We hire out small site machines from some sixty depots and repair them ourselves.
Customers keep asking for a battery carrier on two rubber tracks, steered by remote control, for sites where a loader is too wide or too heavy.

1. Payload 600 kg on level ground, on a flat deck of at least 1,000 x 400 mm, no higher than 500 mm. People will step on it in wet boots.
2. At most 1,500 mm long and 900 mm wide over everything. At least 60 mm of clearance between the tracks.
3. Fully laden, it climbs a 20% slope, holds there without power, and turns on the spot on dry concrete. Top speed 2.5 to 4 km/h.
4. Average ground pressure, laden, at most 35 kPa.
5. Empty mass at most 450 kg, for our trailers.
6. Four hours of laden driving on the level, then an overnight charge from our external 48 V, 15 A chargers.
7. One operator steers by radio, or by a cable control where radio is barred. Any stop, a lost signal or a single fault in the stop circuit takes power off the drive and holds the machine.
8. A dead machine can be pushed or winched away.
9. It lives outdoors in rain, mud and loose stone. Depots change worn running gear with hand tools, without opening any sealed unit.
10. Our add-on frames bolt along both long sides with M8 at 100 mm spacing. Whatever projects at an end will be stood on: 1,000 N at its outer edge.
11. 150 machines a year, at about 16,000 euros each.
12. We expect a general machine builder with its own machining, cutting, forming, welding and coating, and suppliers for castings, forgings, mouldings, extrusions, rubber, heat treatment and electronics.

---

**The turn on concrete sets the drive**

I budget 350 kg empty, but a first sum of the pieces comes nearer 400 kg, so I size everything at 1,000 kg laden. The track's lower run lies flat from the front road wheel to the sprocket, 933 mm. With two tracks 180 mm wide, the pressure is 9,810 N / (2 x 0.18 x 0.933 m²) = 29 kPa. Tracks of 120 mm would give 44 kPa and fail.

The sprocket has 12 teeth at the track's 72 mm pitch, so its pitch radius is 137.5 mm. A 20% slope with 5% rolling resistance asks 2,400 N, or 165 N m at each sprocket. A spin at a friction of 0.8 asks 0.8 x 9,810 x 0.933 / 4 = 1,830 N m about the vertical. The tracks stand 626 mm apart, so that is 2,920 N on each, or 402 N m; rolling resistance adds 34. The slope sets the continuous torque and the spin sets the peak.

**A reducer inside the sprocket**

I choose a 48 V brushless motor kit of 1,500 W for each track: 4.8 N m rated, 11 N m peak, 3,000 rpm. A worm gearbox is the simple partner, but at 70% efficiency and the same ratio it gives 4.8 x 47.7 x 0.7 = 160 N m, short of the slope. It would also resist being pushed when dead. Two spur stages at about 92% give 210 N m rated and 482 N m peak. Speed is 3,000 / 47.7 x 0.864 m = 54 m/min, or 3.3 km/h.

The first stage is 15 to 113 teeth at module 1. The second is a 12-tooth pinion in a 76-tooth internal ring at module 2. Both centre distances come out at 64 mm, so the motor returns to the sprocket's axis and points inboard under the raised rear floor. The two brake covers end 103 mm apart.

The ring gear is screwed to a hub on two 80 mm tapered roller bearings, which run on the motor's nose. Rotor shaft, lay shaft and lay gear are hobbed from 16MnCr5 and case-hardened. The ring is broached from 42CrMo4 and induction-hardened. The gear case has a cored gear room and a bolted foot. At 300 a year I sand-cast it in A356 with 3 degrees of draft and mill the joint faces; a die would not suit the price aim.

The sprocket is 20 mm wear steel in two halves, screwed on from inboard. A one-piece ring would encircle the drive, and the drive would have to come off to change it. With halves, the gearing stays shut.

A spring-applied 10 N m brake on each rotor holds 10 x 47.7 = 477 N m at the sprocket. Standing on the slope needs 132. Its release lever comes out rearward between guard and shelf, so a dead machine can roll.

**Wheels without springs**

Sprung bogies would share the load better over stones. At 3.3 km/h I don't think they earn their cost and pivots, so four wheel pairs a side run on fixed stub axles, 230 mm apart. One outer dish may then carry nearly half the machine. At 4.3 kN, 102.5 mm from the axle's 30 mm shoulder, the stress is 4,300 x 102.5 / 2,650 mm³ = 166 MPa, so the axles are S355. The 15 mm frame plate fares worse: the same load acts 155 mm from its middle, which gives 4,300 x 155 / 3,150 mm³ = 212 MPa across a hanger's bolt hole, so it is S355 too.

Sixteen dishes a machine make 2,400 a year, enough for a press tool, so they are drawn from 4 mm soft steel sheet and welded to turned hubs.

A 60 mm square beam ties each side together. Its wall is 4 mm, and 6 mm behind the tensioner's window, where the whole drive hangs on it. The idler's fork slides in the beam on an M20 rod, 25 mm out and 60 mm in. A grease cylinder would adjust faster, but it adds a seal that can leak.

I could weld the track frames to the hull. Twelve M12 bolts a side cost more, but a depot can then swap a bent track unit and keep the hull.

**Batteries low, deck on top**

Level driving takes 490 N at 0.9 m/s, about 440 W, or 590 W from the battery at 75% overall; brakes and controls add about 70 W. Four 12 V, 115 Ah AGM batteries hold 5.5 kWh; using 60% of that gives about 5 hours. Lithium would be lighter, but the price aim decides for AGM, and the mass limit allows their 132 kg. They stand crosswise on the hull floor with their tops at 323 mm, which leaves room for the deck.

The hull is one folded 3 mm floor between two flat laser-cut sides. Going to 5 mm for hull and lid would add about 30 kg and use most of the margin. The deck is a 3 mm steel lid with four welded bearers, 6 mm plywood and an embossed aluminium tread plate. Its folded skirts carry the M8 holes. On top of the tread plate, the heads of the twelve deck screws would leave only 380 mm clear between their rows, short of the 400. So they are sunk onto the steel lid, in 22 mm pockets that take a socket, and end 1.2 mm below the plate. A 6 mm aluminium guard covers the motors, bearing on the floor in front and on the shelf's gussets behind.

The rear shelf is 15 mm plate on four M10 bolts. 1,000 N at its rear edge levers it about its front edge, 26 mm ahead of the bolts, and pulls them with 1,000 x 147 / 26 = 5.7 kN, or 1.4 kN each.

**Power on one wall, signals on the other**

Inverters, fuses, contactor and safety relay stand on one aluminium plate over the motors and go in together. The 25 mm² return cable runs along the right wall, the signal leads along the left. Each motor has one power plug and one signal plug, and their cables enter through a gland and a grommet in the floor. The leads to the service door hang in a loop, so it opens with everything connected.

The stop circuit has two channels through the stop button and either the receiver or the cable control. The safety relay drops the contactor and the inverters' torque enable, and the brakes close.

**Building and repairing it**

The hull is welded and coated, then each track unit is built complete and bolted on from inside. Electrical plate, guard, batteries, rear panel and deck follow. Twelve M8 screws free the deck for battery work. With the fork drawn in, I estimate 84 mm of slack in the track, where lifting it over the idler takes 72. That is tight and needs trying; if it fails, the fork needs more stroke.

**Against the list**

1. Deck: height met, 432 mm over the tread bars and 442 over the highest bolt heads. Size: met, 1,070 x 460 mm lie clear between the mounting pad in front and the two bolts at the rear. The pockets of the deck screws hold rain: sealant coats the plywood's edges there, and the screws' seals need a soak test. Wet boots: the raised bars' grip is to be tested. Payload: not shown yet. Axle and frame plate stay below yield under one static load, but the axle's fillet, the bolt hole's edge, fatigue and the deck's bearers must be worked out before the load test.
2. Size: met, about 1,353 mm long, or 1,378 with the idler right out, and 806 mm wide. Clearance: met, 83 mm under the guard and 68 mm at the wheel hangers beside the tracks.
3. Slope: met, 165 of 210 N m. Holding: met. Spin: 436 of 482 N m, only on the short-time rating and with little margin; to be tested, also for how many turns the motors stand. If it falls short, the reduction must rise, for which the speed leaves room. Speed: met, 3.3 km/h.
4. Ground pressure: met, 29 kPa on average.
5. Mass: met on estimate, about 400 kg; to be weighed.
6. Running time: about 5 hours by estimate, to be tested. Charging takes 115 / 15, about 8 hours plus the tail, which is still to be timed against a night.
7. Radio control and stops: provided; fault behaviour to be tested. The cable control has its socket, but the control itself is still to be chosen.
8. Recovery: provided by the brake levers; the pushing force is to be tested. For winching, the rear lashing eyes need a strength sum.
9. Weather: joints are sealed, to be tested. Running gear: with the track off, sprockets and road wheels come off with hand tools; changing a track is to be tested.
10. Side holes: met, twelve at 100 mm a side; a thirteenth follows after 49 mm. Shelf: bolt pull worked out above; the 3 mm floor under the bolt heads must follow before the load test. The cable control's plug, charging socket, stop button, key and isolator handle also project past the deck; nothing shows that they bear 1,000 N, so they need step guards that leave the stop button within reach. The tracks project in front, so the idler forks need a sum for that load too.
11. Price: not costed, which must be done before release. AGM batteries, fixed wheels, sand castings and flat laser-cut parts serve it.
12. Making: suits the expected trades and suppliers, but who cuts the gears is still to be settled.

Some weak spots stay open. There is no spring in wheels or idler, so stones load the frame directly; the sums for axles and frame plates must include that shock. The sprocket runs level with the wheels and takes some ground load, still to be worked out for hub bearings and drive plate. The outer 39 mm of each motor housing lies beyond the guard and needs a stone shield. The edges of the longest plates are broken by hand.

design.py (build123d, millimetres) builds the pieces and their assembly, and ends with product, the parts list, where each made piece names the folder of its shop programs. Its other words: bodies: what moves as one, the first standing still; joins: how the copies of a body hold; joints: a tree, each at 0 in the pose drawn; stops: copies that meet at the end of a range; couples: gears, screws, belts and cables; rolls: how it runs on the floor; cables: drawn only; order: each copy with the way it comes from, and how far; show: about six seconds of the product at work; along: threaded on before the wire is fixed; bends: pressed aside as the other moves; carries: the load of its use; yearly: how many are made in a year; spec: the ratings, loads, sizes and flows of such a product; drives: what moves each axis; tools: tool points with their payload. Part 1 of 5:

FILE: design.py
"""Radio-controlled battery carrier on two rubber tracks, 600 kg.

+x is the rear, with the control panel and the sprockets. "w" is the distance outboard from the middle of a track.
"""

import math

from build123d import *


PAYLOAD_KG = 600
LEFT, RIGHT = SIDES = (-1, 1)
BOTH = (-1, 1)
UP_FROM = (Align.CENTER, Align.CENTER, Align.MIN)
DOWN_FROM = (Align.CENTER, Align.CENTER, Align.MAX)

# ---------------------------------------------------------------- standard parts
CLEAR = {3: 3.4, 4: 4.5, 5: 5.5, 6: 6.6, 8: 9, 10: 11, 12: 13.5, 16: 17.5, 20: 22}  # ISO 273 clearance holes
PITCH = {3: 0.5, 4: 0.7, 5: 0.8, 6: 1, 8: 1.25, 10: 1.5, 12: 1.75, 16: 2, 20: 2.5}
FLATS = {3: 5.5, 4: 7, 5: 8, 6: 10, 8: 13, 10: 16, 12: 18, 16: 24, 20: 30}
HEX_HEAD = {8: 5.3, 10: 6.4, 12: 7.5, 16: 10}
NUT_HEIGHT = {4: 3.2, 8: 6.8, 12: 10.8, 16: 14.8, 20: 18}
LOCK_NUT_HEIGHT = {4: 5, 8: 9.2, 16: 19.6}
CAP_HEAD = {3: (5.5, 2.5), 4: (7, 3), 5: (8.5, 4), 6: (10, 5), 8: (13, 6), 10: (16, 8)}  # head, key
BUTTON_HEAD = {3: (5.7, 1.65, 2), 4: (7.6, 2.2, 2.5), 5: (9.5, 2.75, 3), 6: (10.5, 3.3, 4)}  # head, height, key
COUNTERBORE = {6: 11, 8: 14}
SUNK_HEAD = 2.24  # ISO 10642 head over thread
WASHER = {6: (6.4, 12, 1.6), 12: (13, 24, 2.5), 16: (17, 30, 3)}
SEALING_WASHER = {5: (5.7, 9, 1), 8: (8.7, 13, 1)}
B6004, B6006, B6205 = (20, 42, 12, 27), (30, 55, 13, 38.2), (25, 52, 15, 33.6)  # bore, outside, width, inner ring's shoulder
NJ202, NUP204 = (15, 35, 11, 21.4), (20, 47, 14, 29.7)
T32916, CUP_W = (80, 110, 20), 16  # tapered rollers
WAVE_WASHER, WAVE_PRESS = (35, 41.6, 0.5, 2), 0.2  # bore, outside, sheet, working height; 4 high when free
CLINCH, CLINCH_SHANK_L = {4: (5.4, 7.9, 2), 5: (6.4, 8.7, 2), 6: (8.7, 11, 4)}, 0.9  # self-clinching nuts: shank, body, height
KEY_W, KEY_L, KEY_IN_SHAFT, KEY_IN_HUB = 6, 20, 3.5, 2.8  # DIN 6885 A
BEARING_FIT, HOUSING_FIT = 0.01, 0.02  # k5 and N7 seats
EDGE = 0.5  # chamfer of turned edges
EDGE_BREAK = 0.25  # on cut edges that a hand or a seal meets; drawn where no chamfer mill cuts it
LEAD_IN = 1

# ---------------------------------------------------------------- track
TRACK_Y = 313
TRACK_W, TRACK_PITCH, TRACK_LINKS = 180, 72, 38
TRACK_T, CARCASS_T, CORD_DEPTH = 30, 16, 3.5  # from the running face to tread, carcass and steel cords
RUNNING_W, TRACK_EDGE_T = 144, 5
RIDGE_W, RIDGE_T = 30, 23
GUIDE_GAP, GUIDE_W, GUIDE_L, GUIDE_H = 28, 18, 30, 23
POCKET_L, POCKET_W, POCKET_DEPTH = 46, 26, 19
TREAD_FOOT = [(16, 12), (23, 24), (23, 54), (14, 62), (17, 89)]  # half length of a tread block at each w
TREAD_TOP = [(10, 16), (16, 27), (16, 50), (7, 57), (9, 80)]
RIB_W0, RIB_L, RIB_H, RIB_PITCH, RIB_FAN = 56, 30, 1.5, 10, 10  # three ribs between the blocks, which close up toward the edge

# ---------------------------------------------------------------- road wheels
WHEEL_D, WHEEL_WIDTH, WHEEL_T, WHEEL_BEND_R = 135, 36, 4, 9
WHEEL_PITCH, FIRST_WHEEL_X = 230, -490
WHEEL_XS = [FIRST_WHEEL_X + k * WHEEL_PITCH for k in range(4)]
WHEEL_Z = TRACK_T + WHEEL_D / 2
WHEEL_W = 36  # where a dish's back lies
HUB_TUBE_D, HUB_TUBE_L, HUB_TUBE_BORE, HUB_SPIGOT_D = 65, 84, 50, 62
WHEEL_HOLE = HUB_SPIGOT_D + 0.3
SHOULDER_D, SPACER_T = 36, 2
ROLLER_SPACER, IDLER_SPACER = (B6006[0] + 0.1, 42, SPACER_T), (B6205[0] + 0.1, 35, SPACER_T)  # DIN 988
AXLE_D, AXLE_NECK_L, AXLE_SPIGOT_D, AXLE_SPIGOT_L, AXLE_PLAY, AXLE_FILLET = 42, 8, 32, 12, 0.02, 0.8
AXLE_THREAD, AXLE_THREAD_L = 16, 24
WHEEL_WASHER = (17, 40, 6)  # DIN 7349

# ---------------------------------------------------------------- sprocket and idler
SPROCKET_X, SPROCKET_TEETH, SPROCKET_T = 443, 12, 20
SPROCKET_R = round(SPROCKET_TEETH * TRACK_PITCH / (2 * math.pi) - CORD_DEPTH)
SPROCKET_Z = TRACK_T + SPROCKET_R
SPROCKET_SPLIT = 180 / SPROCKET_TEETH  # two halves meet in the tooth gaps, and are changed with the drive in place
TOOTH_H, TOOTH_ROOT_W, TOOTH_TIP_W, TOOTH_ROOT_R, TOOTH_TIP_R = 17, 36, 16, 8, 5
IDLER_X, IDLER_D, IDLER_RIM_W = -570, 140, 24
IDLER_HUB_D, IDLER_HUB_L, IDLER_BORE, IDLER_COLLAR_D = 66, 34, 45, 31
IDLER_HOLES, IDLER_HOLE_D, IDLER_HOLE_R = 6, 22, 50
IDLER_BOLT, IDLER_BOLT_L = 16, 80

# ---------------------------------------------------------------- track frame
BEAM, BEAM_WALL, BEAM_Z = 60, 4, 202
STUB_WALL = OUTRIGGER_WALL = 6  # behind the window, the whole drive hangs on the stub and its outrigger
BEAM_TOP = BEAM_Z + BEAM / 2
BEAM_X0, WINDOW_X0, WINDOW_X1, BEAM_X1 = -466, 63, 126, 274
THRUST_T = 10
PLATE_T = 10  # bridge and gussets
BRIDGE_X0, BRIDGE_X1, BRIDGE_H, BRIDGE_SLOPE, BRIDGE_ARCH_R = -20, 200, 47, 35, 32
BRIDGE_HOLE, BRIDGE_HOLE_D = (60, 35), 8
SKID_X, SKID_L, SKID_W, SKID_T, SKID_SCREWS = 90, 140, 20, 8, 116  # polyethylene strip under the upper run
DRIVE_PLATE_T, DRIVE_PLATE_H, DRIVE_PLATE_W0, DRIVE_PLATE_W1 = 15, 200, 22, 82
DRIVE_CORNER = (18, 24)  # cut off both plates over the guide lugs
DRIVE_SCREWS = [(w, way * 90) for w in (46, 69) for way in BOTH]
OUTRIGGER_XS, OUTRIGGER_W, OUTRIGGER_H = (-430, -195, -30, 220), 60, 40  # one over each road wheel
CROSS_XS = OUTRIGGER_XS[1::2]  # there a cross tube runs through the hull
FRAME_PLATE_T, BAND_Z = 15, 216  # the stop screw passes under the band
HANGER_W, HANGER_BOLT_Z, EYE_W, EYE_Z = 96, 140, 56, 68
FLANGE_L, FLANGE_H, FLANGE_Z, FLANGE_BOLTS, DOUBLER_T = 124, 88, BEAM_Z, (96, 60), 5  # at each end of a cross tube
GUARD_X0, GUARD_X1, GUARD_W, GUARD_T, GUARD_SLOT_W, GUARD_SLOT_X = -545, -285, 132, 15, 76, -425
CLAMP_X, CLAMP_W, CLAMP_SIZE, CLAMP_SCREWS, CLAMP_SINK = -365, 48, (70, 20, 16), 44, 8
LUG_W, LUG_H, LUG_THREAD_L = 30, 45, 10

# ---------------------------------------------------------------- tensioner
TENSION_OUT, TENSION_IN = 25, 60  # drawn in, the track has 84 of slack; lifting its lugs over idler and first wheel takes 72
MOUTH_L, MOUTH_W = 18, 30  # the idler's rim runs into this notch of the beam
SLIDER, SLIDER_X0, SLIDER_L = 50, -496, 260
CHEEK_T, CHEEK_NOSE_R = 6, 23
CHEEK_W = IDLER_HUB_L / 2 + SPACER_T  # a cheek's inner face
STOP_X, STOP_THREAD, STOP_SLOT_W = CLAMP_X, 12, 14
NIPPLE_X, NIPPLE_CLOCK, NIPPLE_THREAD_L, NIPPLE_FLATS, NIPPLE_H, NIPPLE_KNEE, NIPPLE_HEAD = -298, 30, 5.5, 9, 8, 4.5, 6.5  # DIN 71412 B, M6
CAP, CAP_T = 46, 20
CAP_X1 = SLIDER_X0 + SLIDER_L + CAP_T
ROD_D, ROD_L, ROD_X1, THIN_NUT_H = 20, 410, 166, 10

# ---------------------------------------------------------------- gear train, 47.7 : 1
LAY_OFFSET = 64
FAST_MODULE, MOTOR_TEETH, LAY_GEAR_TEETH, FAST_SHIFT = 1, 15, 113, 0.35
SLOW_MODULE, LAY_TEETH, RING_TEETH, SLOW_SHIFT = 2, 12, 76, 0.3
BACKLASH = 0.06  # of a module, on each gear
RATIO = LAY_GEAR_TEETH / MOTOR_TEETH * RING_TEETH / LAY_TEETH
RING_BORE, RING_PILOT_D, RING_SEAT_D, RING_D = 150, 159, 179, 212  # teeth, hub's pilot, sprocket's seat, flange
RING_BACK_W, RING_W0, RING_W1, RING_RIM_W = -19, -6.5, 21, 24
RING_SEAL_D, RING_SEAL_STEP, RING_RIM_BORE, LABYRINTH_GAP = 168, 7, 185, 1  # the V-ring lies in a groove, behind a rim that laps over the gear plate
RING_SCREWS, RING_SCREW_R, HUB_SCREW_R, HUB_THREAD_L = 12, 98.5, 84.5, 12
V_RING_H, V_RING_FOOT, V_RING_PRESS = 6.5, 3.4, 0.3  # VL-170, fitted 8 wide
HUB_FLANGE_D, HUB_FLANGE_T, HUB_BARREL_D, HUB_W0, HUB_W1 = 178, 10, 136, -67, -7.5
HUB_O_RING, HUB_O_GROOVE = (155, 2.5), (155.2, 3.15, -15)  # groove: diameter, width, w
HUB_SEAL, HUB_SEAL_GRIP = (90, 120, 13, 100), 0.09  # its steel case and sleeve are pressed on with sealing compound
HUB_FIT, HUB_PILOT_PLAY = 0.06, 0.08  # the cups stay tight in the warm hub
HUB_SHIM = (80.2, 100, 1)  # picked at assembly for 0.05 of preload
CIRCLIP_GROOVE_D, CIRCLIP_T, CIRCLIP_SLOT = 114, 4, 4.15  # DIN 472 110 x 4; both cups bear on it
HUB_BEARING_W1 = HUB_W1 - HUB_SHIM[2]
CIRCLIP_W1 = HUB_BEARING_W1 - T32916[2]
HUB_BEARING_W0 = CIRCLIP_W1 - CIRCLIP_T - T32916[2]
SLEEVE_D = 89
GEAR_PLATE_W0, GEAR_PLATE_T, GEAR_PLATE_R, NOSE_PILOT = 22, 18, 107, 3
CASE_W0 = GEAR_PLATE_W0 + GEAR_PLATE_T
LAY_PASS_D, LAY_SEAT_D, LAY_W0 = 41, 18, -6
LAY_GEAR_L, LAY_GEAR_FACE, LAY_GEAR_HUB_D, LAY_GEAR_BOSS = 24, 14, 28, 5
LAY_SHIM = (15.1, 21, 1)  # picked at assembly for 0.1 of end play
SEAL_D, SEAL_T = 35, 7
NOSE_SCREWS, NOSE_SCREW_R, NOSE_SCREW_SINK, NOSE_THREAD_L = 6, 31, 9, 22

# ---------------------------------------------------------------- gear case
CASE_H, CASE_R, CASE_RIM_H, CASE_DRAFT = 42, 85, 14, 3
ARM_R, ARM_H = 76, 32
FOOT_X = BEAM_X1 + 2 * DRIVE_PLATE_T - SPROCKET_X
FOOT_T, FOOT_BOSS_L, FOOT_BOSS_W = 12, 30, 26
FOOT_SCREWS, FOOT_SCREW_SINK, FOOT_THREAD_L = [(way * 63, z) for way in BOTH for z in (11, 31)], 8.5, 21
ROOM_R, ROOM_LAY_R, ROOM_DEPTH, ROOM_RELIEF = 52, 61, 22, (28, 1.5)
CASE_SCREWS, CASE_SCREW_SEAT = [(70, 0), (14, 69), (14, -69), (-92, 64), (-92, -64)], 16
CASE_DOWELS, DOWEL_D, DOWEL_L, DOWEL_HOLE_L, DOWEL_PLAY = [(-124, 46), (52, -48)], 6, 16, 10, 0.02
DOWEL_FLOAT = 0.5  # the first dowel locates the case; the second clocks it, in a slot that leaves this much each way
DOWEL_SEAT_L, DOWEL_VENT_D = 8, 4  # each dowel stands on a shoulder in the gear plate, over a hole for the air and a punch
COVER_R, COVER_NOSE_R, COVER_NOSE_X, COVER_T, COVER_HOLE = 53, 37, -70, 2, 28
COVER_SCREW_R, COVER_THREAD_L = 21, 10
FILLER_D, FILLER_L, FILLER_GRIP = 20, 10, 0.8  # the cap in the cover's hole shuts the grease filler

# ---------------------------------------------------------------- motor
MOTOR_D, MOTOR_W0, MOTOR_W1, MOTOR_WALL, MOTOR_BORE = 140, -172, -69, 10, 36
NOSE_W1 = GEAR_PLATE_W0 + NOSE_PILOT
FIN_COUNT, FIN_PITCH, FIN_GROOVE, FIN_DEPTH, FIN_W1 = 6, 10, 4, 4, -78
STATOR_D, STATOR_L, STATOR_W1, STATOR_BORE, STATOR_RIM, WINDING_L, STATOR_SLOTS = 115, 50, -89, 75, 3, 8, 12
STATOR_FIT, STATOR_KEYWAY = 0.09, (6.1, 2)  # shrunk in; the tip of a set screw in its keyway holds it when the housing is hot
LOCK_SCREW, LOCK_SCREW_W = (6, 12), -110
ROTOR_D, ROTOR_BORE, ROTOR_POLES = 73.8, 26, 10
GLUE_GAP = 0.04
POWER_W, POWER_SEAT, POWER_SPOT_D = -155, 67, 28
POWER_SOCKET, POWER_PLUG = (20, 24, 30, 22), (38, 32, 34, 55)  # thread, flats, barrel, height; coupling ring, body, height and length of the outlet
SIGNAL_SOCKET, SIGNAL_PLUG = (16, 20, 16, 14), (20, 18, 26, 36)  # M16 to IEC 61076-2-106; it also carries the brake's 48 V
SHIELD_T, SHIELD_PILOT, SHIELD_STEP, SHIELD_BORE, SHIELD_SCREW_R, SHIELD_THREAD_L = 18, 5, 14, 34, 62.5, 15
SHIELD_W0 = MOTOR_W0 - SHIELD_T
SHIELD_STEP_D, O_RING, O_GROOVE = 136.8, (133, 2.5), (133.3, 3.15, 2.5)  # groove: diameter, width, from the rear face
HALL_HOLE_D, HALL_HOLE_R, HALL_HOLE_ANGLE = 5, 54, 160
CAN_D, CAN_T, CAN_L, CAN_BEND_R = 137.2, 1.5, 83, 8  # brake cover, inside sizes
CAN_FLARE_L, CAN_FLARE_ANGLE, CAN_FLARE_R = 4, 15, 3  # its mouth leads the O-ring in, to ISO 3601-2
CAN_POST, SIGNAL_R, SIGNAL_ANGLE = (5, 20, 8, 10), 37, 145  # post: thread, height, stud, tapped depth
BRAKE_D, BRAKE_L, BRAKE_SCREW_R, BRAKE_BORE, BRAKE_HUB = 103, 49.8, 45, 19, (30, 20)
BRAKE_FLANGE_T, BRAKE_DISC_T, BRAKE_PLATE_T, BRAKE_GAP, BRAKE_SLEEVE_D = 7, 7, 6, 0.2, 9
BRAKE_W0 = SHIELD_W0 - BRAKE_L
YOKE_Z, YOKE_R, YOKE_T, YOKE_W, YOKE_BOSS_X, YOKE_PIN, RELEASE_SWING = 30, 54, 4, 10, 62, 6, 10  # the brake's hand release
LEVER_D, LEVER_THREAD, LEVER_L, LEVER_KNOB_D, BOOT_HOLE, BOOT_R, BOOT_GRIP = 8, (6, 7), 80, 20, 26, 96, 0.6
ENCODER_D, ENCODER_L, ENCODER_BORE, ENCODER_SCREW_R, ENCODER_EAR_T = 44, 16, 10, 28, 3
SHAFT_W0, SHAFT_BRAKE_W0, SHAFT_COLLAR, SHAFT_NECK_D = -253, -221, (30, 5), 13
PINION_W0, PINION_L = 44, 16
MOTOR_NM, MOTOR_PEAK_NM, MOTOR_RPM, GEAR_EFFICIENCY = 4.8, 11, 3000, 0.92

# ---------------------------------------------------------------- hull
SHEET, BEND_R = 3, 3
HULL_W, HULL_X0, HULL_X1, HULL_TOP = 422, -594, 574, 415
HULL_IN = HULL_W / 2 - SHEET
WELD_LAND = 4
FLOOR_Z, BULKHEAD_X, STEP_Z, STEP_X, TAIL_Z = 100, 295, 240, 488, 200  # undersides
FRONT_X = HULL_X0 + WELD_LAND
TAIL_X = STEP_X + STEP_Z - TAIL_Z
RIM_W, RIM_H, RIM_X0, RIM_X1 = 20, 10, -586, 571  # inside each wall; the deck's seat
RIM_Y = HULL_IN - RIM_W / 2
DRAIN_X = -200  # under the gap between the battery bays
CROSS_WALL = 3
VENT_X, VENT_Z, VENT, VENT_T, VENT_SCREWS = -510, 325, 125, 3, 105  # its slats lie in the wall, 9 clear of the track
INLET_X = 500  # the right vent lies aft, so that the fan draws air over the electrics and then over the batteries
VENT_CUT, VENT_WINDOW, VENT_MAT, VENT_FRAME_T = (112, 90), (107, 85), (116, 94, 3), 5  # a filter mat behind the slats keeps the tracks' spray out
FAN, FAN_T = 120, 25
RATING_X, RATING_Z, RATING_SIZE, RATING_SCREWS = 522, 355, (96, 66, 0.8), 86
BELLY_T, BELLY_BEND_R, BELLY_W, BELLY_Z, BELLY_XS = 6, 9, 410, 83, (222, 268, 312, 496)  # guard under the motors: front edge, ramp, flat
BELLY_SCREWS, BELLY_DRAINS = [(240, y) for y in (-165, -55, 55, 165)], [(400, y) for y in (-110, 0, 110)]
FRAME_T, FRAME_OPENING, EAR_Y, EAR_Z, EAR_HOLE = 5, (376, 222, 400), 238, (325, 362), (222, 378, 14, 24)

# ---------------------------------------------------------------- deck
DECK_L, DECK_W = 1214, 460
GASKET_T, GASKET_GAP, GASKET_W = 6, 4, 14  # closed-cell foam, squeezed by a third
LID_Z = HULL_TOP + GASKET_GAP
SKIRT_Z, SKIRT_X1, SKIRT_HOLE_Z = 391, HULL_X1 - 1, 405
SKIRT_XS = [-597 + 100 * k for k in range(12)] + [552]  # M8 holes for attachments
PLY_T, TREAD_T = 6, 1.5
TREAD_Z = LID_Z + SHEET + PLY_T
DECK_Z = TREAD_Z + TREAD_T
BAR_GRID, BAR_COUNT, BAR_PITCH, BAR_L, BAR_W, BAR_H = 61, 3, 12, 34, 4, 2
DECK_SCREW_XS = [-560 + 207 * k for k in range(6)]
DECK_SCREWS = [(x, side * RIM_Y) for side in SIDES for x in DECK_SCREW_XS]
DECK_POCKET_D = 22  # through board and tread plate: the deck screws' heads lie on the lid, with room for a socket
DECK_BOLTS = [(-578, 120), (596, -100), (596, 100)]
PAD_X, PAD_Y, PAD_SIZE = -537, -60, (110, 160, 6)
PAD_BOLTS = [(way * 41, y) for way in BOTH for y in (-65, 0, 65)]
BEARER_XS, BEARER = [-405 + 280 * k for k in range(4)], (40, 25, 2)
INSIDE_W = 2 * (HULL_IN - RIM_W) - 6  # what passes between the rim bars

# ---------------------------------------------------------------- rear panel; places are (y, z)
SEAL_X = HULL_X1 + FRAME_T
DOOR_T, DOOR_GAP, DOOR_GASKET_T = 2, 2, 3
STAY_BORE, STAY_D, STAY_HOLE = 5.3, 8, 7.6  # spacers at the screws set the gaskets' gaps, and the foam grips them
PANEL_X = SEAL_X + GASKET_GAP + SHEET  # outer face
DOOR_X = PANEL_X + DOOR_GAP + DOOR_T
PANEL_W, PANEL_Z0, PANEL_Z1 = 416, 202, HULL_TOP
PANEL_SCREWS = [(y, 408) for y in (-197, 0, 90, 197)] + [(y, 211) for y in (-197, -100, 52, 197)] + [(-197, 271), (197, 271)]
DOOR_Y0, DOOR_Y1, DOOR_Z0, DOOR_Z1, DOOR_LAP = -96, 190, 228, 402, (10, 7, 18)  # lap: sides, bottom, top
DOOR_SCREWS = [(y, 393) for y in (-80, 47, 174)]
HINGE_YS, HINGE_Z, HINGE_W, HINGE_H, HINGE_T, HINGE_PIN, HINGE_SCREWS = (-46, 148), 226, 50, 44, 5, 9, (30, 28)
DOOR_SWING, QUADRANT_Y, QUADRANT_R, QUADRANT_W, QUADRANT_HOOK = 43, -30, 154, 14, (12, 16)  # the stay stops the door before its plug meets the shelf
SOCKET_AT, SOCKET_FLANGE, SOCKET_SCREWS, SOCKET_CUT = (-149, 341), (98, 123, 5), (66, 106), (62, 78)
BUZZER_AT, BUZZER_D, BUZZER_HOLE = (-150, 252), 38, 28.5
STOP_AT, KEY_AT, BUTTON_HOLE = (46, 324), (0, 280), 22.3
BUTTON_THREAD, BUTTON_BARREL_L, CONTACTS_L = 22, 13, 34
DISPLAY_AT, DISPLAY_D, DISPLAY_HOLE = (143, 344), 58, 52.3
PLUG_AT, PLUG_FLANGE, PLUG_SCREWS, PLUG_CUT = (126, 281), (80, 40, 4), (68, 24), (50, 24)
SHELF_X0, SHELF_X1, SHELF_T, SHELF_W, SHELF_TIP_W = 535, 682, 15, 390, 352
SHELF_SLOT, SHELF_SLOT_AT = (74, 20), (655, 108)
SHELF_BOLTS = [(561, y) for y in (-160, -55, 55, 160)]
GUSSET_X0, GUSSET_X1, GUSSET_H, GUSSET_TIP, GUSSET_Y = 545, 612, 45, 18, 184

# ---------------------------------------------------------------- batteries and electrics
BATTERY = (173, 330, 220)  # group 31, 12 V 115 Ah
BATTERY_Z, BATTERY_PLAY, POLE_Y, POLE_H = FLOOR_Z + SHEET, 2, 130, 16
BAY_XS = (-403, 12)
BATTERY_XS = [x + way * BATTERY[0] / 2 for x in BAY_XS for way in BOTH]
BATTERY_TOP = BATTERY_Z + BATTERY[2]
BATTERY_LIP, RAIL, BATTERY_STOP, CUSHION_T = 2, (160, 20, 15), (8, 160, 15), 3
RAIL_Y = (BATTERY[1] + RAIL[1]) / 2 - BATTERY_LIP + BATTERY_PLAY
BATTERY_STOP_X = BATTERY[0] + BATTERY_STOP[0] / 2 - BATTERY_LIP + BATTERY_PLAY
CHANNEL, TIE_ROD_L = (40, 20, 3), 240
BASE_X0, BASE_X1, BASE_T = 200, 484, 6
BASE_Z = STEP_Z + SHEET + BASE_T
BASE_SCREWS = [(330, -52), (330, 52), (465, -18), (465, 18)]
GROMMET_HOLE, GROMMET_BORE, GROMMET_D, GROMMET_SKIN = 20, 15, 25, 1.5
DRAIN_SLIT = (10, 0.6)
HEAVY_D, FEED_D, PHASE_D, PHASE_SPREAD = 9, 8, 5.6, 3.4  # cables of 25, 16 and 10 mm2
MOTOR_CABLE_D, SIGNAL_D = 15, 6  # a motor's two sheathed cables
POWER_WAY = (SPROCKET_X - POWER_SEAT - POWER_PLUG[2], 20)
FOOT = 4.5  # thickness of the electrical units' feet
INVERTER_AT, INVERTER, INVERTER_SCREWS = (423, 110), (120, 150, 45), (106, 136)
STUD_X, STUD_PITCH, STUD_H = -34, 26, 14
FUSE_AT, CONTACTOR_AT, KEY_FUSE_AT, CHARGE_FUSE_AT = UNIT_SPOTS = [(232, 135 - 90 * k) for k in range(4)]
ISOLATOR_AT, ISOLATOR_BODY, ISOLATOR_NECK_L = (110, 370), (60, 40, 34), 16  # on the front wall
HANDLE_H, HANDLE_THREAD_L = 20, 12
UNIT, UNIT_SCREWS, POST_H, POST_PITCH, CONTACTOR_H = (34, 56), 48, 52, 40, 60
CONVERTER_AT, CONVERTER, CONVERTER_SCREWS = (305, 124), (56, 90, 30), 104
SAFETY_AT, SAFETY, SAFETY_SCREWS = (290, 0), (44, 90, 50), 104
RESISTOR_AT, RESISTOR, RESISTOR_SCREWS = (348, 124), (18, 50, 16), 64
BOARD_AT, BOARD, BOARD_SCREWS, STANDOFF_H = (312, -124), (84, 116, 1.6), (74, 106), 10
BOARD_Z = BASE_Z + STANDOFF_H
BOARD_PLUGS = {  # where each connector stands on the board
    "supply": (-33, 38), "contactor": (-33, 20), "fan": (-33, 4), "receiver": (-33, -22),
    "right inverter": (33, 36), "left inverter": (33, 15), "stop": (33, -5), "display": (33, -22), "charger": (33, -37),
    "buzzer": (22, -50), "safety relay": (-6, -50), "pendant": (0, 50)}
RECEIVER_AT, RECEIVER, RECEIVER_SCREWS = (-70, 368), (120, 60, 36), 90
AERIAL_AT, AERIAL_D, AERIAL_H, AERIAL_STUD_L, AERIAL_HOLE = (30, 368), 50, 15, 14, 12.3  # outside the steel, under the deck's edge
CLIP_XS, CLIP_Z, CLIP_REACH, CLIP_BORE = (-370, -180, 10, 200), 365, 12, 15

# ---------------------------------------------------------------- transmitter
RADIO_AT, RADIO_YAW = (396, -90), 60
RADIO_FRAME, RADIO_BAR, RADIO_FACE_Y, RADIO_BODY, RADIO_Z = (220, 100, 34), 14, 22, (182, 74, 70), 58
LEASH_D, LEASH_REACH = 7, 46
RADIO_STICK_X, RADIO_TOGGLES = 63, [(-22, 11), (22, 11), (0, -13)]


# ================================================================ sketches and places
def polar(r, degrees):
    return r * math.cos(math.radians(degrees)), r * math.sin(math.radians(degrees))


def ring_of(r, count, start=0):
    return [polar(r, start + 360 * k / count) for k in range(count)]


def corners_of(width, height, at=(0, 0)):
    return [(at[0] + i * width / 2, at[1] + j * height / 2) for i in BOTH for j in BOTH]


def outline(*points):
    """A polygon; a third number rounds that corner."""
    with BuildSketch() as shape:
        with BuildLine():
            Polyline(*[p[:2] for p in points], close=True)
        make_face()
        for x, y, radius in (p for p in points if len(p) > 2):
            fillet(shape.vertices().sort_by_distance((x, y, 0))[0], radius)
    face = shape.face()
    return Sketch([face if face.normal_at().Z > 0 else -face])


def chamfered(profile):
    """The (radius, z) corners of a turned section; a third number chamfers that corner."""
    points = []
    for k, corner in enumerate(profile):
        for other in (profile[k - 1], profile[(k + 1) % len(profile)]) if len(corner) > 2 else ():
            share = corner[2] / math.dist(corner[:2], other[:2])
            points.append(tuple(a + (b - a) * share for a, b in zip(corner[:2], other)))
        if len(corner) == 2:
            points.append(corner)
    return points


def stepped(start, steps):
    """The section of a stepped shaft, with each outer corner chamfered."""
    profile, sizes = [(0, start)], [0, *[d for d, _ in steps], 0]
    for k, (d, end) in enumerate(steps):
        for z, beside in ((start, sizes[k]), (end, sizes[k + 2])):
            profile.append((d / 2, z, min(EDGE, (d - beside) / 4)) if d > beside else (d / 2, z))
        start = end
    return profile + [(0, start)]


def half_section(profile):
    return Plane.XZ * outline(*chamfered(profile))


def box_tube(width, height, wall):
    """Cold-formed hollow section to EN 10219."""
    with BuildSketch() as section:
        RectangleRounded(width, height, 2 * wall)
        RectangleRounded(width - 2 * wall, height - 2 * wall, wall, mode=Mode.SUBTRACT)
    return section.sketch


def edges_of(faces):
    """The outlines of those faces, each edge once."""
    return list(dict.fromkeys(edge for face in faces for edge in face.outer_wire().edges()))


def teardrop(grow=0):
    r, nose = COVER_R + grow, COVER_NOSE_R + grow
    angle = math.degrees(math.acos((r - nose) / COVER_NOSE_X))
    (x0, y0), (x1, y1) = polar(r, angle), polar(nose, angle)
    x1 += COVER_NOSE_X
    with BuildSketch() as shape:
        with BuildLine():
            ThreePointArc((x0, -y0), (r, 0), (x0, y0))
            Line((x0, y0), (x1, y1))
            ThreePointArc((x1, y1), (COVER_NOSE_X - nose, 0), (x1, -y1))
            Line((x1, -y1), (x0, -y0))
        make_face()
    return shape.sketch


def tip_radius(module, teeth, shift):
    return module * (teeth / 2 + 1 + shift)


def flank_angle(module, teeth, shift, thinned, r):
    """Half the angle that a 20 degree involute tooth spans at radius r."""
    pressure = math.radians(20)
    here = math.acos(min(1, module * teeth / 2 * math.cos(pressure) / r))
    thickness = math.pi / 2 + 2 * shift * math.tan(pressure) - thinned
    return math.degrees(thickness / teeth + math.tan(pressure) - pressure - math.tan(here) + here)


def spur_gear(module, teeth, shift):
    tip = tip_radius(module, teeth, shift)
    root = tip - 2.25 * module
    start = max(root + 0.3 * module, module * teeth / 2 * math.cos(math.radians(20)))
    radii = [start + (tip - start) * k / 4 for k in range(5)]
    flank = [(r, flank_angle(module, teeth, shift, BACKLASH, r)) for r in radii]
    foot = flank[0][1] + math.degrees(0.2 * module / root)
    step, edges = 360 / teeth, []
    for k in range(teeth):
        at = k * step
        for way in BOTH:
            edges.append(Edge.make_line(polar(root, at + way * foot), polar(start, at + way * flank[0][1])))
            edges.append(Edge.make_spline([Vector(polar(r, at + way * a)) for r, a in flank]))
        edges.append(Edge.make_three_point_arc(polar(tip, at - flank[-1][1]), polar(tip, at), polar(tip, at + flank[-1][1])))
        edges.append(Edge.make_three_point_arc(polar(root, at + foot), polar(root, at + step / 2), polar(root, at + step - foot)))
    face = Face(Wire(edges))
    return Sketch([face if face.normal_at().Z > 0 else -face])


def ring_flank(count):
    """Radius and half angle of an internal tooth's gap, from the bore to the root."""
    root = tip_radius(SLOW_MODULE, RING_TEETH, SLOW_SHIFT) + 0.25 * SLOW_MODULE
    radii = [RING_BORE / 2 + (root - RING_BORE / 2) * k / (count - 1) for k in range(count)]
    return [(r, flank_angle(SLOW_MODULE, RING_TEETH, SLOW_SHIFT, -BACKLASH, r)) for r in radii]


def ring_opening():
    flank, step, edges = ring_flank(4), 360 / RING_TEETH, []
    (tip, mouth), (root, floor) = flank[0], flank[-1]
    for k in range(RING_TEETH):
        at = k * step
        edges += [Edge.make_spline([Vector(polar(r, at + way * a)) for r, a in flank]) for way in BOTH]
        edges.append(Edge.make_three_point_arc(polar(root, at - floor), polar(root, at), polar(root, at + floor)))
        edges.append(Edge.make_three_point_arc(polar(tip, at + mouth), polar(tip, at + step / 2), polar(tip, at + step - mouth)))
    face = Face(Wire(edges))
    return Sketch([face if face.normal_at().Z > 0 else -face])


def axial(side, x, z, w=0):
    """A place on a track's cross axis, with its z pointing outboard."""
    return Plane((x, side * (TRACK_Y + w), z), x_dir=(1, 0, 0), z_dir=(0, side, 0)).location


def upright(x, y, z):
    """A place for a plate that stands lengthwise; its thickness runs to -y."""
    return Plane((x, y, z), x_dir=(1, 0, 0), z_dir=(0, -1, 0)).location


def flank(side, x, z, out=0):
    """A place on the hull's side, the right way up, with its z pointing outboard."""
    return Plane((x, side * (HULL_W / 2 + out), z), x_dir=(-side, 0, 0), z_dir=(0, side, 0)).location


def on_track(side, x, z, w=0):
    return Pos(x, side * (TRACK_Y + w), z)


def rearward(x, y=0, z=0):
    """A place that faces the rear."""
    return Plane((x, y, z), x_dir=(0, 1, 0), z_dir=(1, 0, 0)).location


def drive(side, w=0, x=0, y=0):
    return axial(side, SPROCKET_X, SPROCKET_Z) * Pos(x, y, w)


def radial(angle, r, z):
    """A place on a cylinder, with its z pointing outward."""
    return Rot(Z=angle) * Pos(r, 0, z) * Rot(Y=90)


def lay(side, w=0):
    return drive(side, w, -LAY_OFFSET)


FLIP = Rot(X=180)
ENDS = (Location(), FLIP)  # outboard, then inboard


# ================================================================ track
TRACK_BENDS = [((SPROCKET_X, SPROCKET_Z), SPROCKET_R), ((IDLER_X, BEAM_Z), IDLER_D / 2), ((FIRST_WHEEL_X, WHEEL_Z), WHEEL_D / 2)]


def track_loop(depth):
    """The closed line at that depth under the running face, from the sprocket's rearmost point over the top."""
    leaves = []
    for (a, ra), (b, rb) in zip(TRACK_BENDS, TRACK_BENDS[1:] + TRACK_BENDS[:1]):
        leaves.append(math.degrees(math.atan2(b[1] - a[1], b[0] - a[0]) - math.acos((ra - rb) / math.dist(a, b))) % 360)
    angles, edges = [0, *leaves, 360], []
    for k, ((x, z), r) in enumerate(TRACK_BENDS + TRACK_BENDS[:1]):
        arc = [Vector(x + u, 0, z + v) for u, v in (polar(r + depth, a) for a in (angles[k], (angles[k] + angles[k + 1]) / 2, angles[k + 1]))]
        if edges:
            edges.append(Edge.make_line(edges[-1] @ 1, arc[0]))
        edges.append(Edge.make_three_point_arc(*arc))
    return edges


def track_places(phase):
    """One place a link: x along the track, y across, z outward from the running face."""
    edges, places = track_loop(CORD_DEPTH), []
    for link in range(TRACK_LINKS):
        left = (link + phase) * sum(e.length for e in edges) / TRACK_LINKS
        for edge in edges:
            if left <= edge.length:
                along = edge % (left / edge.length)
                out = Vector(along.Z, 0, -along.X)
                places.append(Plane(edge @ (left / edge.length) - out * CORD_DEPTH, x_dir=along, z_dir=out).location)
                break
            left -= edge.length
    return places


def make_track():
    with BuildPart() as block:
        loft([Pos(Z=z) * outline(*rows, *[(-x, w) for x, w in rows[::-1]]) for z, rows in ((CARCASS_T - 4, TREAD_FOOT), (TRACK_T, TREAD_TOP))], ruled=True)
    with BuildPart() as lug:
        with BuildSketch(Plane.XY.offset(1)):
            with Locations((0, (GUIDE_GAP + GUIDE_W) / 2)):
                Rectangle(GUIDE_L, GUIDE_W)
        with BuildSketch(Plane.XY.offset(-GUIDE_H)):
            with Locations((0, (GUIDE_GAP + GUIDE_W) / 2 - 2)):
                Rectangle(GUIDE_L / 2, GUIDE_W / 2)
        loft(ruled=True)
    with BuildPart() as pocket:
        extrude(Plane.XZ * outline((-POCKET_L / 2, -5), (POCKET_L / 2, -5), (POCKET_L / 3, POCKET_DEPTH), (-POCKET_L / 3, POCKET_DEPTH)), POCKET_W / 2, both=True)
    with BuildPart() as rib:
        extrude(Plane.XZ * outline((-2 * RIB_H, -RIB_H), (2 * RIB_H, -RIB_H), (0, RIB_H)), -RIB_L)
    ribs = [Pos(k * RIB_PITCH, RIB_W0, CARCASS_T) * Rot(Z=k * RIB_FAN) * rib.part for k in (-1, 0, 1)]
    half = [(0, RUNNING_W / 2), (CARCASS_T - TRACK_EDGE_T, TRACK_W / 2), (CARCASS_T, TRACK_W / 2), (CARCASS_T, RIDGE_W / 2 + 6), (RIDGE_T, RIDGE_W / 2)]
    section = Pos(SPROCKET_X + SPROCKET_R, 0, SPROCKET_Z) * outline(*half, *[(n, -w) for n, w in half[::-1]])
    turn = Rot(Z=180)
    with BuildPart() as track:
        sweep(section, Wire(track_loop(0)))
        add([place * block.part for place in track_places(0.25) + [p * turn for p in track_places(0.75)]])
        add([place * rib for place in track_places(0.75) + [p * turn for p in track_places(0.25)] for rib in ribs])
        add([place * way * lug.part for place in track_places(0.5) for way in (Location(), turn)])
        add([place * pocket.part for place in track_places(0)], mode=Mode.SUBTRACT)
        split(bisect_by=Plane.XY)  # the blocks lie flat on the floor
    return track.part


# ================================================================ track frame
BEAM_THREADS = [(NIPPLE_X, -BEAM / 2, 6), (STOP_X, BEAM / 2, STOP_THREAD)]


def make_beam():
    with BuildPart() as beam:
        extrude(Plane.YZ * box_tube(BEAM, BEAM, BEAM_WALL), WINDOW_X0 - BEAM_X0)
        with BuildSketch():
            SlotOverall(2 * MOUTH_L + MOUTH_W, MOUTH_W)
        extrude(amount=BEAM, both=True, mode=Mode.SUBTRACT)
        for x, y, d in BEAM_THREADS:
            with Locations(upright(x - BEAM_X0, y, 0)):
                Hole(d / 2, BEAM / 2)
    return beam.part


STUB_L = BEAM_X1 - WINDOW_X1 - THRUST_T


def make_beam_stub():
    with BuildPart() as stub:
        extrude(Plane.YZ * box_tube(BEAM, BEAM, STUB_WALL), STUB_L)
    return stub.part


def make_thrust_plate():
    with BuildPart() as plate:
        with BuildSketch():
            RectangleRounded(BEAM, BEAM, 2 * STUB_WALL)
            Circle(CLEAR[ROD_D] / 2, mode=Mode.SUBTRACT)
        extrude(amount=THRUST_T)
    return plate.part


FLANGE_HOLES = [spot for x in CROSS_XS for spot in corners_of(*FLANGE_BOLTS, (x, FLANGE_Z))]
HANGER_HOLES = [(x, HANGER_BOLT_Z) for x in WHEEL_XS]
FRAME_BOLTS = FLANGE_HOLES + HANGER_HOLES


def hanger(x, top):
    """The lower edge of the strip from the axle at x up to the outrigger at top."""
    half, wide, eye = (FLANGE_L if top in CROSS_XS else HANGER_W) / 2, HANGER_W / 2, EYE_W / 2
    knee = [(top + half, BEAM_Z - (FLANGE_H if top in CROSS_XS else OUTRIGGER_H) / 2, 20)] * (top != x)
    return [(top - half, BAND_Z, 12), (x - wide, WHEEL_Z, 30), (x - eye, EYE_Z, 20), (x + eye, EYE_Z, 20), (x + wide, WHEEL_Z, 30), *knee, (top + half, BAND_Z, 12)]


def frame_plate_outline():
    top = FLANGE_Z + FLANGE_H / 2
    lower = [corner for x, outrigger in zip(WHEEL_XS, OUTRIGGER_XS) for corner in hanger(x, outrigger)]
    with BuildSketch() as shape:
        add(outline(*lower[1:-1], (lower[-1][0], top, 8), (lower[0][0], top, 20)))
        with Locations(*[(x, WHEEL_Z) for x in WHEEL_XS]):
            Circle(AXLE_SPIGOT_D / 2 + 0.15, mode=Mode.SUBTRACT)
    return shape.sketch


def make_frame_plate():
    """Lies against the hull. Each stub axle hangs from its own outrigger, and the beam's twist hands its moment on to the cross tubes."""
    with BuildPart() as plate:
        extrude(frame_plate_outline(), FRAME_PLATE_T)
        chamfer(edges_of(plate.faces().filter_by(Plane.XY)), EDGE_BREAK)
        with Locations(*FRAME_BOLTS):
            Hole(12 / 2)
    return plate.part


SKID_HOLES, SKID_THREAD_L, SKID_SINK_D = [SKID_X + way * SKID_SCREWS / 2 for way in BOTH], 12, SUNK_HEAD * 5 + 2


def bridge_outline():
    with BuildSketch() as shape:
        add(outline((BRIDGE_X0, 0), (BRIDGE_X1, 0), (BRIDGE_X1 - BRIDGE_SLOPE, BRIDGE_H, 10), (BRIDGE_X0 + BRIDGE_SLOPE, BRIDGE_H, 10)))
        with Locations(((WINDOW_X0 + WINDOW_X1) / 2, 0)):
            Circle(BRIDGE_ARCH_R, mode=Mode.SUBTRACT)
        with Locations(BRIDGE_HOLE):
            Circle(BRIDGE_HOLE_D / 2, mode=Mode.SUBTRACT)
    return shape.sketch


def make_bridge():
    with BuildPart() as bridge:
        extrude(bridge_outline(), PLATE_T)
        with Locations(*[Location((x, BRIDGE_H, PLATE_T / 2), (-90, 0, 0)) for x in SKID_HOLES]):
            add(tapped_hole(5, SKID_THREAD_L), mode=Mode.SUBTRACT)
    return bridge.part


def tapped_hole(d, length):
    """A blind thread, down from z = 0, with the tap drill's hole under it."""
    core = (d - PITCH[d]) / 2
    floor = length + 3 * PITCH[d]
    with BuildPart(mode=Mode.PRIVATE) as hole:
        revolve(half_section([(0, 0), (0, -floor - 0.6 * core), (core, -floor), (core, -length), (d / 2, -length), (d / 2, 0)]), Axis.Z)
    return hole.part


def make_skid():
    with BuildPart() as skid:
        Box(SKID_L, SKID_W, SKID_T, align=UP_FROM)
        with Locations(*[(x - SKID_X, 0, SKID_T) for x in SKID_HOLES]):
            CounterSinkHole(CLEAR[5] / 2, SKID_SINK_D / 2, counter_sink_angle=90)
    return skid.part


def drive_plate_half(way):
    """The corners that the drive plate shares with the adaptor plate, as (w, height)."""
    half, (across, along) = DRIVE_PLATE_H / 2, DRIVE_CORNER
    return [(DRIVE_PLATE_W1, way * half, 4), (DRIVE_PLATE_W0 + across, way * half, 4), (DRIVE_PLATE_W0, way * (half - along), 4)][::way]


def drive_plate_outline():
    beam, tip, land = BEAM_Z - SPROCKET_Z, -BEAM / 2 - WELD_LAND, BEAM / 2 + WELD_LAND
    return outline(*drive_plate_half(1), (tip, beam + land, 4), (tip, beam - land, 8), *drive_plate_half(-1))


def make_drive_plate():
    with BuildPart() as plate:
        extrude(drive_plate_outline(), DRIVE_PLATE_T)
        with Locations(*DRIVE_SCREWS):
            Hole(10 / 2)
    return plate.part


OUTRIGGER_L = TRACK_Y - BEAM / 2 - HULL_W / 2 - FRAME_PLATE_T


def make_outrigger():
    with BuildPart() as tube:
        extrude(box_tube(OUTRIGGER_W, OUTRIGGER_H, OUTRIGGER_WALL), OUTRIGGER_L)
    return tube.part


LUG_HOLES = [(way * CLAMP_SCREWS / 2, CLAMP_W - (BEAM + LUG_W) / 2) for way in BOTH]


def make_guard_lug():
    """Carries the idler guard; the stop screw's thread runs through it and on through the beam's wall."""
    with BuildPart() as lug:
        Box(CLAMP_SIZE[0], LUG_W, LUG_H, align=DOWN_FROM)
        with Locations(*LUG_HOLES):
            add(tapped_hole(6, LUG_THREAD_L), mode=Mode.SUBTRACT)
        with Locations(upright(0, 0, -BEAM / 2)):
            Hole(STOP_THREAD / 2)
    return lug.part


GUARD_SCREWS, GUARD_THREADS = ([(CLAMP_X + way * CLAMP_SCREWS / 2, w) for way in BOTH] for w in (-CLAMP_W, CLAMP_W))


def make_idler_guard():
    """A wear plate: the guide lugs of a sagging upper run slide on it."""
    out, slot = GUARD_W / 2, GUARD_SLOT_W / 2
    with BuildPart() as guard:
        extrude(outline((GUARD_X1, -out, 6), (GUARD_X1, out, 6), (GUARD_X0, out, 6), (GUARD_X0, slot, 6), (GUARD_SLOT_X, slot, 12),
                        (GUARD_SLOT_X, -slot, 12), (GUARD_X0, -slot, 6), (GUARD_X0, -out, 6)), GUARD_T)
        with Locations(*GUARD_SCREWS):
            Hole(CLEAR[6] / 2)
        with Locations(*GUARD_THREADS):
            Hole(6 / 2)
    return guard.part


def make_guard_clamp():
    with BuildPart() as clamp:
        Box(*CLAMP_SIZE, align=DOWN_FROM)
        with GridLocations(CLAMP_SCREWS, 0, 2, 1):
            CounterBoreHole(CLEAR[6] / 2, COUNTERBORE[6] / 2, CLAMP_SINK)
    return clamp.part


# ================================================================ road wheels, idler and fork
def twin_seat(length, bearing, bore):
    """A bore with a bearing seat at each end, from the top down."""
    end, seat = length / 2, (bearing[1] - HOUSING_FIT) / 2
    return [(seat, end, EDGE), (seat, end - bearing[2]), (bore / 2, end - bearing[2]), (bore / 2, bearing[2] - end), (seat, bearing[2] - end), (seat, -end, EDGE)]


HUB_TUBE_PROFILE = [(HUB_SPIGOT_D / 2, -HUB_TUBE_L / 2, LEAD_IN), (HUB_SPIGOT_D / 2, -WHEEL_W), (HUB_TUBE_D / 2, -WHEEL_W), (HUB_TUBE_D / 2, WHEEL_W),
                    (HUB_SPIGOT_D / 2, WHEEL_W), (HUB_SPIGOT_D / 2, HUB_TUBE_L / 2, LEAD_IN), *twin_seat(HUB_TUBE_L, B6006, HUB_TUBE_BORE)]


def make_roller_housing():
    with BuildPart() as housing:
        revolve(half_section(HUB_TUBE_PROFILE), Axis.Z)
    return housing.part


def collared(length, d, collar_l, bore):
    """A hollow axle with a collar between its two bearings."""
    end, collar = length / 2, collar_l / 2
    return [(d / 2, -end, EDGE), (d / 2, -collar), (IDLER_COLLAR_D / 2, -collar), (IDLER_COLLAR_D / 2, collar), (d / 2, collar), (d / 2, end, EDGE), (bore / 2, end), (bore / 2, -end)]


AXLE_ROOT = HULL_W / 2 + FRAME_PLATE_T - TRACK_Y
AXLE_W0, AXLE_W1 = AXLE_ROOT - AXLE_SPIGOT_L, HUB_TUBE_L / 2 + SPACER_T - 0.5
AXLE_PROFILE = stepped(AXLE_W0, [(AXLE_SPIGOT_D, AXLE_ROOT), (AXLE_D, -HUB_TUBE_L / 2 - AXLE_NECK_L), (SHOULDER_D, -HUB_TUBE_L / 2), (B6006[0] - AXLE_PLAY, AXLE_W1)])
ROLLER_SLEEVE_L, ROLLER_SLEEVE_BORE = HUB_TUBE_L - 2 * B6006[2], B6006[0] + 0.2
ROLLER_SLEEVE_PROFILE = [(SHOULDER_D / 2, -ROLLER_SLEEVE_L / 2, EDGE), (SHOULDER_D / 2, ROLLER_SLEEVE_L / 2, EDGE),
                         (ROLLER_SLEEVE_BORE / 2, ROLLER_SLEEVE_L / 2, EDGE), (ROLLER_SLEEVE_BORE / 2, -ROLLER_SLEEVE_L / 2, EDGE)]
IDLER_SLEEVE_L, IDLER_SLEEVE_BORE = 2 * CHEEK_W - 0.4, IDLER_BOLT + 0.5
IDLER_SLEEVE_PROFILE = collared(IDLER_SLEEVE_L, B6205[0], IDLER_HUB_L - 2 * B6205[2], IDLER_SLEEVE_BORE)


def make_roller_axle():
    with BuildPart() as axle:
        revolve(half_section(AXLE_PROFILE), Axis.Z)
        fillet(axle.edges().filter_by(GeomType.CIRCLE).filter_by_position(Axis.Z, -HUB_TUBE_L / 2 - 0.1, -HUB_TUBE_L / 2 + 0.1).sort_by(SortBy.RADIUS)[0], AXLE_FILLET)
        with Locations((0, 0, AXLE_W1)):
            add(tapped_hole(AXLE_THREAD, AXLE_THREAD_L), mode=Mode.SUBTRACT)
    return axle.part


def make_roller_sleeve():
    with BuildPart() as sleeve:
        revolve(half_section(ROLLER_SLEEVE_PROFILE), Axis.Z)
    return sleeve.part


def cup_section(radius, wall, height, bend):
    """Half the section of a cup that stands on z = 0; radius is the outer one, bend the inner one."""
    return Plane.XZ * outline((0, 0), (radius, 0, bend + wall), (radius, height), (radius - wall, height), (radius - wall, wall, bend), (0, wall))


def make_road_wheel():
    with BuildPart() as dish:
        revolve(cup_section(WHEEL_D / 2, WHEEL_T, WHEEL_WIDTH, WHEEL_BEND_R), Axis.Z)
        Hole(WHEEL_HOLE / 2)
    return dish.part

IDLER_PROFILE = [(IDLER_HUB_D / 2, -IDLER_HUB_L / 2, LEAD_IN), (IDLER_HUB_D / 2, -IDLER_RIM_W / 2), (IDLER_D / 2, -IDLER_RIM_W / 2, 2), (IDLER_D / 2, IDLER_RIM_W / 2, 2),
                 (IDLER_HUB_D / 2, IDLER_RIM_W / 2), (IDLER_HUB_D / 2, IDLER_HUB_L / 2, LEAD_IN), *twin_seat(IDLER_HUB_L, B6205, IDLER_BORE)]


def make_idler():
    with BuildPart() as idler:
        revolve(half_section(IDLER_PROFILE), Axis.Z)
        with PolarLocations(IDLER_HOLE_R, IDLER_HOLES):
            Hole(IDLER_HOLE_D / 2)
    return idler.part


def make_idler_sleeve():
    with BuildPart() as sleeve:
        revolve(half_section(IDLER_SLEEVE_PROFILE), Axis.Z)
    return sleeve.part


STOP_SLOT_XS = (STOP_X - SLIDER_X0 - TENSION_IN + (STOP_SLOT_W - STOP_THREAD) / 2, STOP_X - SLIDER_X0 + TENSION_OUT - (STOP_SLOT_W - STOP_THREAD) / 2)


def make_fork_tube():
    with BuildPart() as tube:
        extrude(Plane.YZ * box_tube(SLIDER, SLIDER, BEAM_WALL), SLIDER_L)
        with BuildSketch(Plane.XZ):  # the stop screw runs in this slot
            SlotCenterPoint((sum(STOP_SLOT_XS) / 2, 0), (STOP_SLOT_XS[1], 0), STOP_SLOT_W)
        extrude(amount=-SLIDER, mode=Mode.SUBTRACT)
    return tube.part


def make_fork_cheek():
    root = SLIDER_X0 - IDLER_X
    with BuildPart() as cheek:
        with BuildSketch():
            Circle(CHEEK_NOSE_R)
            Rectangle(root, 2 * CHEEK_NOSE_R, align=(Align.MIN, Align.CENTER))
            Circle(CLEAR[IDLER_BOLT] / 2, mode=Mode.SUBTRACT)
        extrude(amount=CHEEK_T)
    return cheek.part


def make_fork_cap():
    with BuildPart() as cap:
        with BuildSketch():
            RectangleRounded(CAP, CAP, 6)
        extrude(amount=CAP_T)
        Hole(ROD_D / 2)
    return cap.part


# ================================================================ track drive
RING_HOLES, HUB_HOLES = ring_of(RING_SCREW_R, RING_SCREWS), ring_of(HUB_SCREW_R, RING_SCREWS, 180 / RING_SCREWS)
SPROCKET_HOLES = RING_HOLES[1:RING_SCREWS // 2 + 1]
PILOT_PLAY, SPROCKET_BORE, SPROCKET_GAP = 0.04, RING_SEAT_D + 0.08, 1


def sprocket_outline():
    half_root = math.degrees(math.asin(TOOTH_ROOT_W / 2 / SPROCKET_R))
    half_tip = math.degrees(math.asin(TOOTH_TIP_W / 2 / (SPROCKET_R + TOOTH_H)))
    with BuildSketch() as shape:
        Circle(SPROCKET_R)
        with PolarLocations(0, SPROCKET_TEETH):
            add(outline((0, 0), polar(SPROCKET_R, -half_root), polar(SPROCKET_R + TOOTH_H, -half_tip), polar(SPROCKET_R + TOOTH_H, half_tip), polar(SPROCKET_R, half_root)))
        fillet([v for v in shape.vertices() if Vector(v).length > SPROCKET_R + 1], TOOTH_TIP_R)
        fillet([v for v in shape.vertices() if Vector(v).length < SPROCKET_R + 1], TOOTH_ROOT_R)
    return shape.sketch


def sprocket_half(bore):
    with BuildSketch() as shape:
        add(sprocket_outline())
        Circle(bore / 2, mode=Mode.SUBTRACT)
        with Locations(Rot(Z=SPROCKET_SPLIT) * Pos(Y=SPROCKET_GAP / 2)):
            Rectangle(3 * SPROCKET_R, 2 * SPROCKET_R, align=(Align.CENTER, Align.MIN), mode=Mode.INTERSECT)
    return shape.sketch


def make_sprocket():
    with BuildPart() as sprocket:
        extrude(sprocket_half(SPROCKET_BORE), SPROCKET_T)
        with Locations(*SPROCKET_HOLES):
            Hole(CLEAR[8] / 2)
    return sprocket.part


RING_PROFILE = [(RING_SEAT_D / 2, RING_BACK_W, EDGE), (RING_SEAT_D / 2, SPROCKET_T / 2), (RING_D / 2, SPROCKET_T / 2, EDGE), (RING_D / 2, RING_RIM_W, EDGE),
                (RING_RIM_BORE / 2, RING_RIM_W, EDGE), (RING_RIM_BORE / 2, RING_W1), (RING_BORE / 2 - 0.2, RING_W1), (RING_BORE / 2 - 0.2, RING_W0),
                (RING_PILOT_D / 2, RING_W0), (RING_PILOT_D / 2, RING_BACK_W, LEAD_IN)]
RING_THREAD_L, FACE_SEAL_W0 = RING_RIM_W - SPROCKET_T / 2, RING_W1 - RING_SEAL_STEP


def make_ring_gear():
    with BuildPart() as ring:
        revolve(half_section(RING_PROFILE), Axis.Z)
        with BuildSketch(Plane.XY.offset(FACE_SEAL_W0)):
            Circle(RING_RIM_BORE / 2)
            Circle(RING_SEAL_D / 2, mode=Mode.SUBTRACT)
        extrude(amount=RING_SEAL_STEP, mode=Mode.SUBTRACT)
        extrude(ring_opening(), RING_RIM_W, both=True, mode=Mode.SUBTRACT)
        with Locations(*RING_HOLES):
            Hole(8 / 2)
        with Locations(*[Pos(x, y, RING_BACK_W) * FLIP for x, y in HUB_HOLES]):
            add(tapped_hole(5, HUB_THREAD_L), mode=Mode.SUBTRACT)
    return ring.part


HUB_FLANGE_W0, HUB_SEAL_W1 = RING_BACK_W - HUB_FLANGE_T, HUB_W0 + HUB_SEAL[2]
HUB_SEAL_RINGS = (HUB_SEAL[0] - HUB_SEAL_GRIP, HUB_SEAL[1] + HUB_SEAL_GRIP, *HUB_SEAL[2:])
HUB_SEAT_D, HUB_PILOT_D = T32916[1] - HUB_FIT, RING_PILOT_D - HUB_PILOT_PLAY
HUB_PROFILE = [(HUB_BARREL_D / 2, HUB_W0, LEAD_IN), (HUB_BARREL_D / 2, HUB_FLANGE_W0, 4), (HUB_FLANGE_D / 2, HUB_FLANGE_W0, EDGE), (HUB_FLANGE_D / 2, RING_BACK_W, EDGE),
               (HUB_PILOT_D / 2, RING_BACK_W), (HUB_PILOT_D / 2, HUB_W1, EDGE), (HUB_SEAT_D / 2, HUB_W1, LEAD_IN),
               (HUB_SEAT_D / 2, HUB_SEAL_W1, LEAD_IN), (HUB_SEAL[1] / 2, HUB_SEAL_W1), (HUB_SEAL[1] / 2, HUB_W0, LEAD_IN)]


def o_ring_groove(d, width, z):
    """The section of a groove round a pilot."""
    return Plane.XZ * outline((d / 2, z), (d / 2 + 5, z), (d / 2 + 5, z + width), (d / 2, z + width))


def make_sprocket_hub():
    with BuildPart() as hub:
        revolve(half_section(HUB_PROFILE), Axis.Z)
        revolve(o_ring_groove(*HUB_O_GROOVE), Axis.Z, mode=Mode.SUBTRACT)
        with Locations((0, 0, CIRCLIP_W1)):
            Cylinder(CIRCLIP_GROOVE_D / 2, CIRCLIP_SLOT, align=DOWN_FROM, mode=Mode.SUBTRACT)
        with Locations(*HUB_HOLES):
            Hole(CLEAR[5] / 2)
    return hub.part


SLEEVE_L = GEAR_PLATE_W0 - HUB_W1
SLEEVE_PROFILE = [(SLEEVE_D / 2, 0, EDGE), (SLEEVE_D / 2, SLEEVE_L, EDGE), (T32916[0] / 2 + 0.1, SLEEVE_L, EDGE), (T32916[0] / 2 + 0.1, 0, EDGE)]


def make_bearing_sleeve():
    with BuildPart() as sleeve:
        revolve(half_section(SLEEVE_PROFILE), Axis.Z)
    return sleeve.part


NOSE_HOLES = ring_of(NOSE_SCREW_R, NOSE_SCREWS, 180 / NOSE_SCREWS)
SEAL_LAND_D, SEAL_LAND_H = RING_RIM_BORE - 2 * LABYRINTH_GAP, RING_RIM_W + LABYRINTH_GAP - GEAR_PLATE_W0


def gear_plate_outline():
    with BuildSketch() as shape:
        Circle(GEAR_PLATE_R)
        Rectangle(-FOOT_X - 2, 2 * ARM_R, align=(Align.MAX, Align.CENTER))
        fillet([v for v in shape.vertices() if v.X < 0], 10)
    return shape.sketch
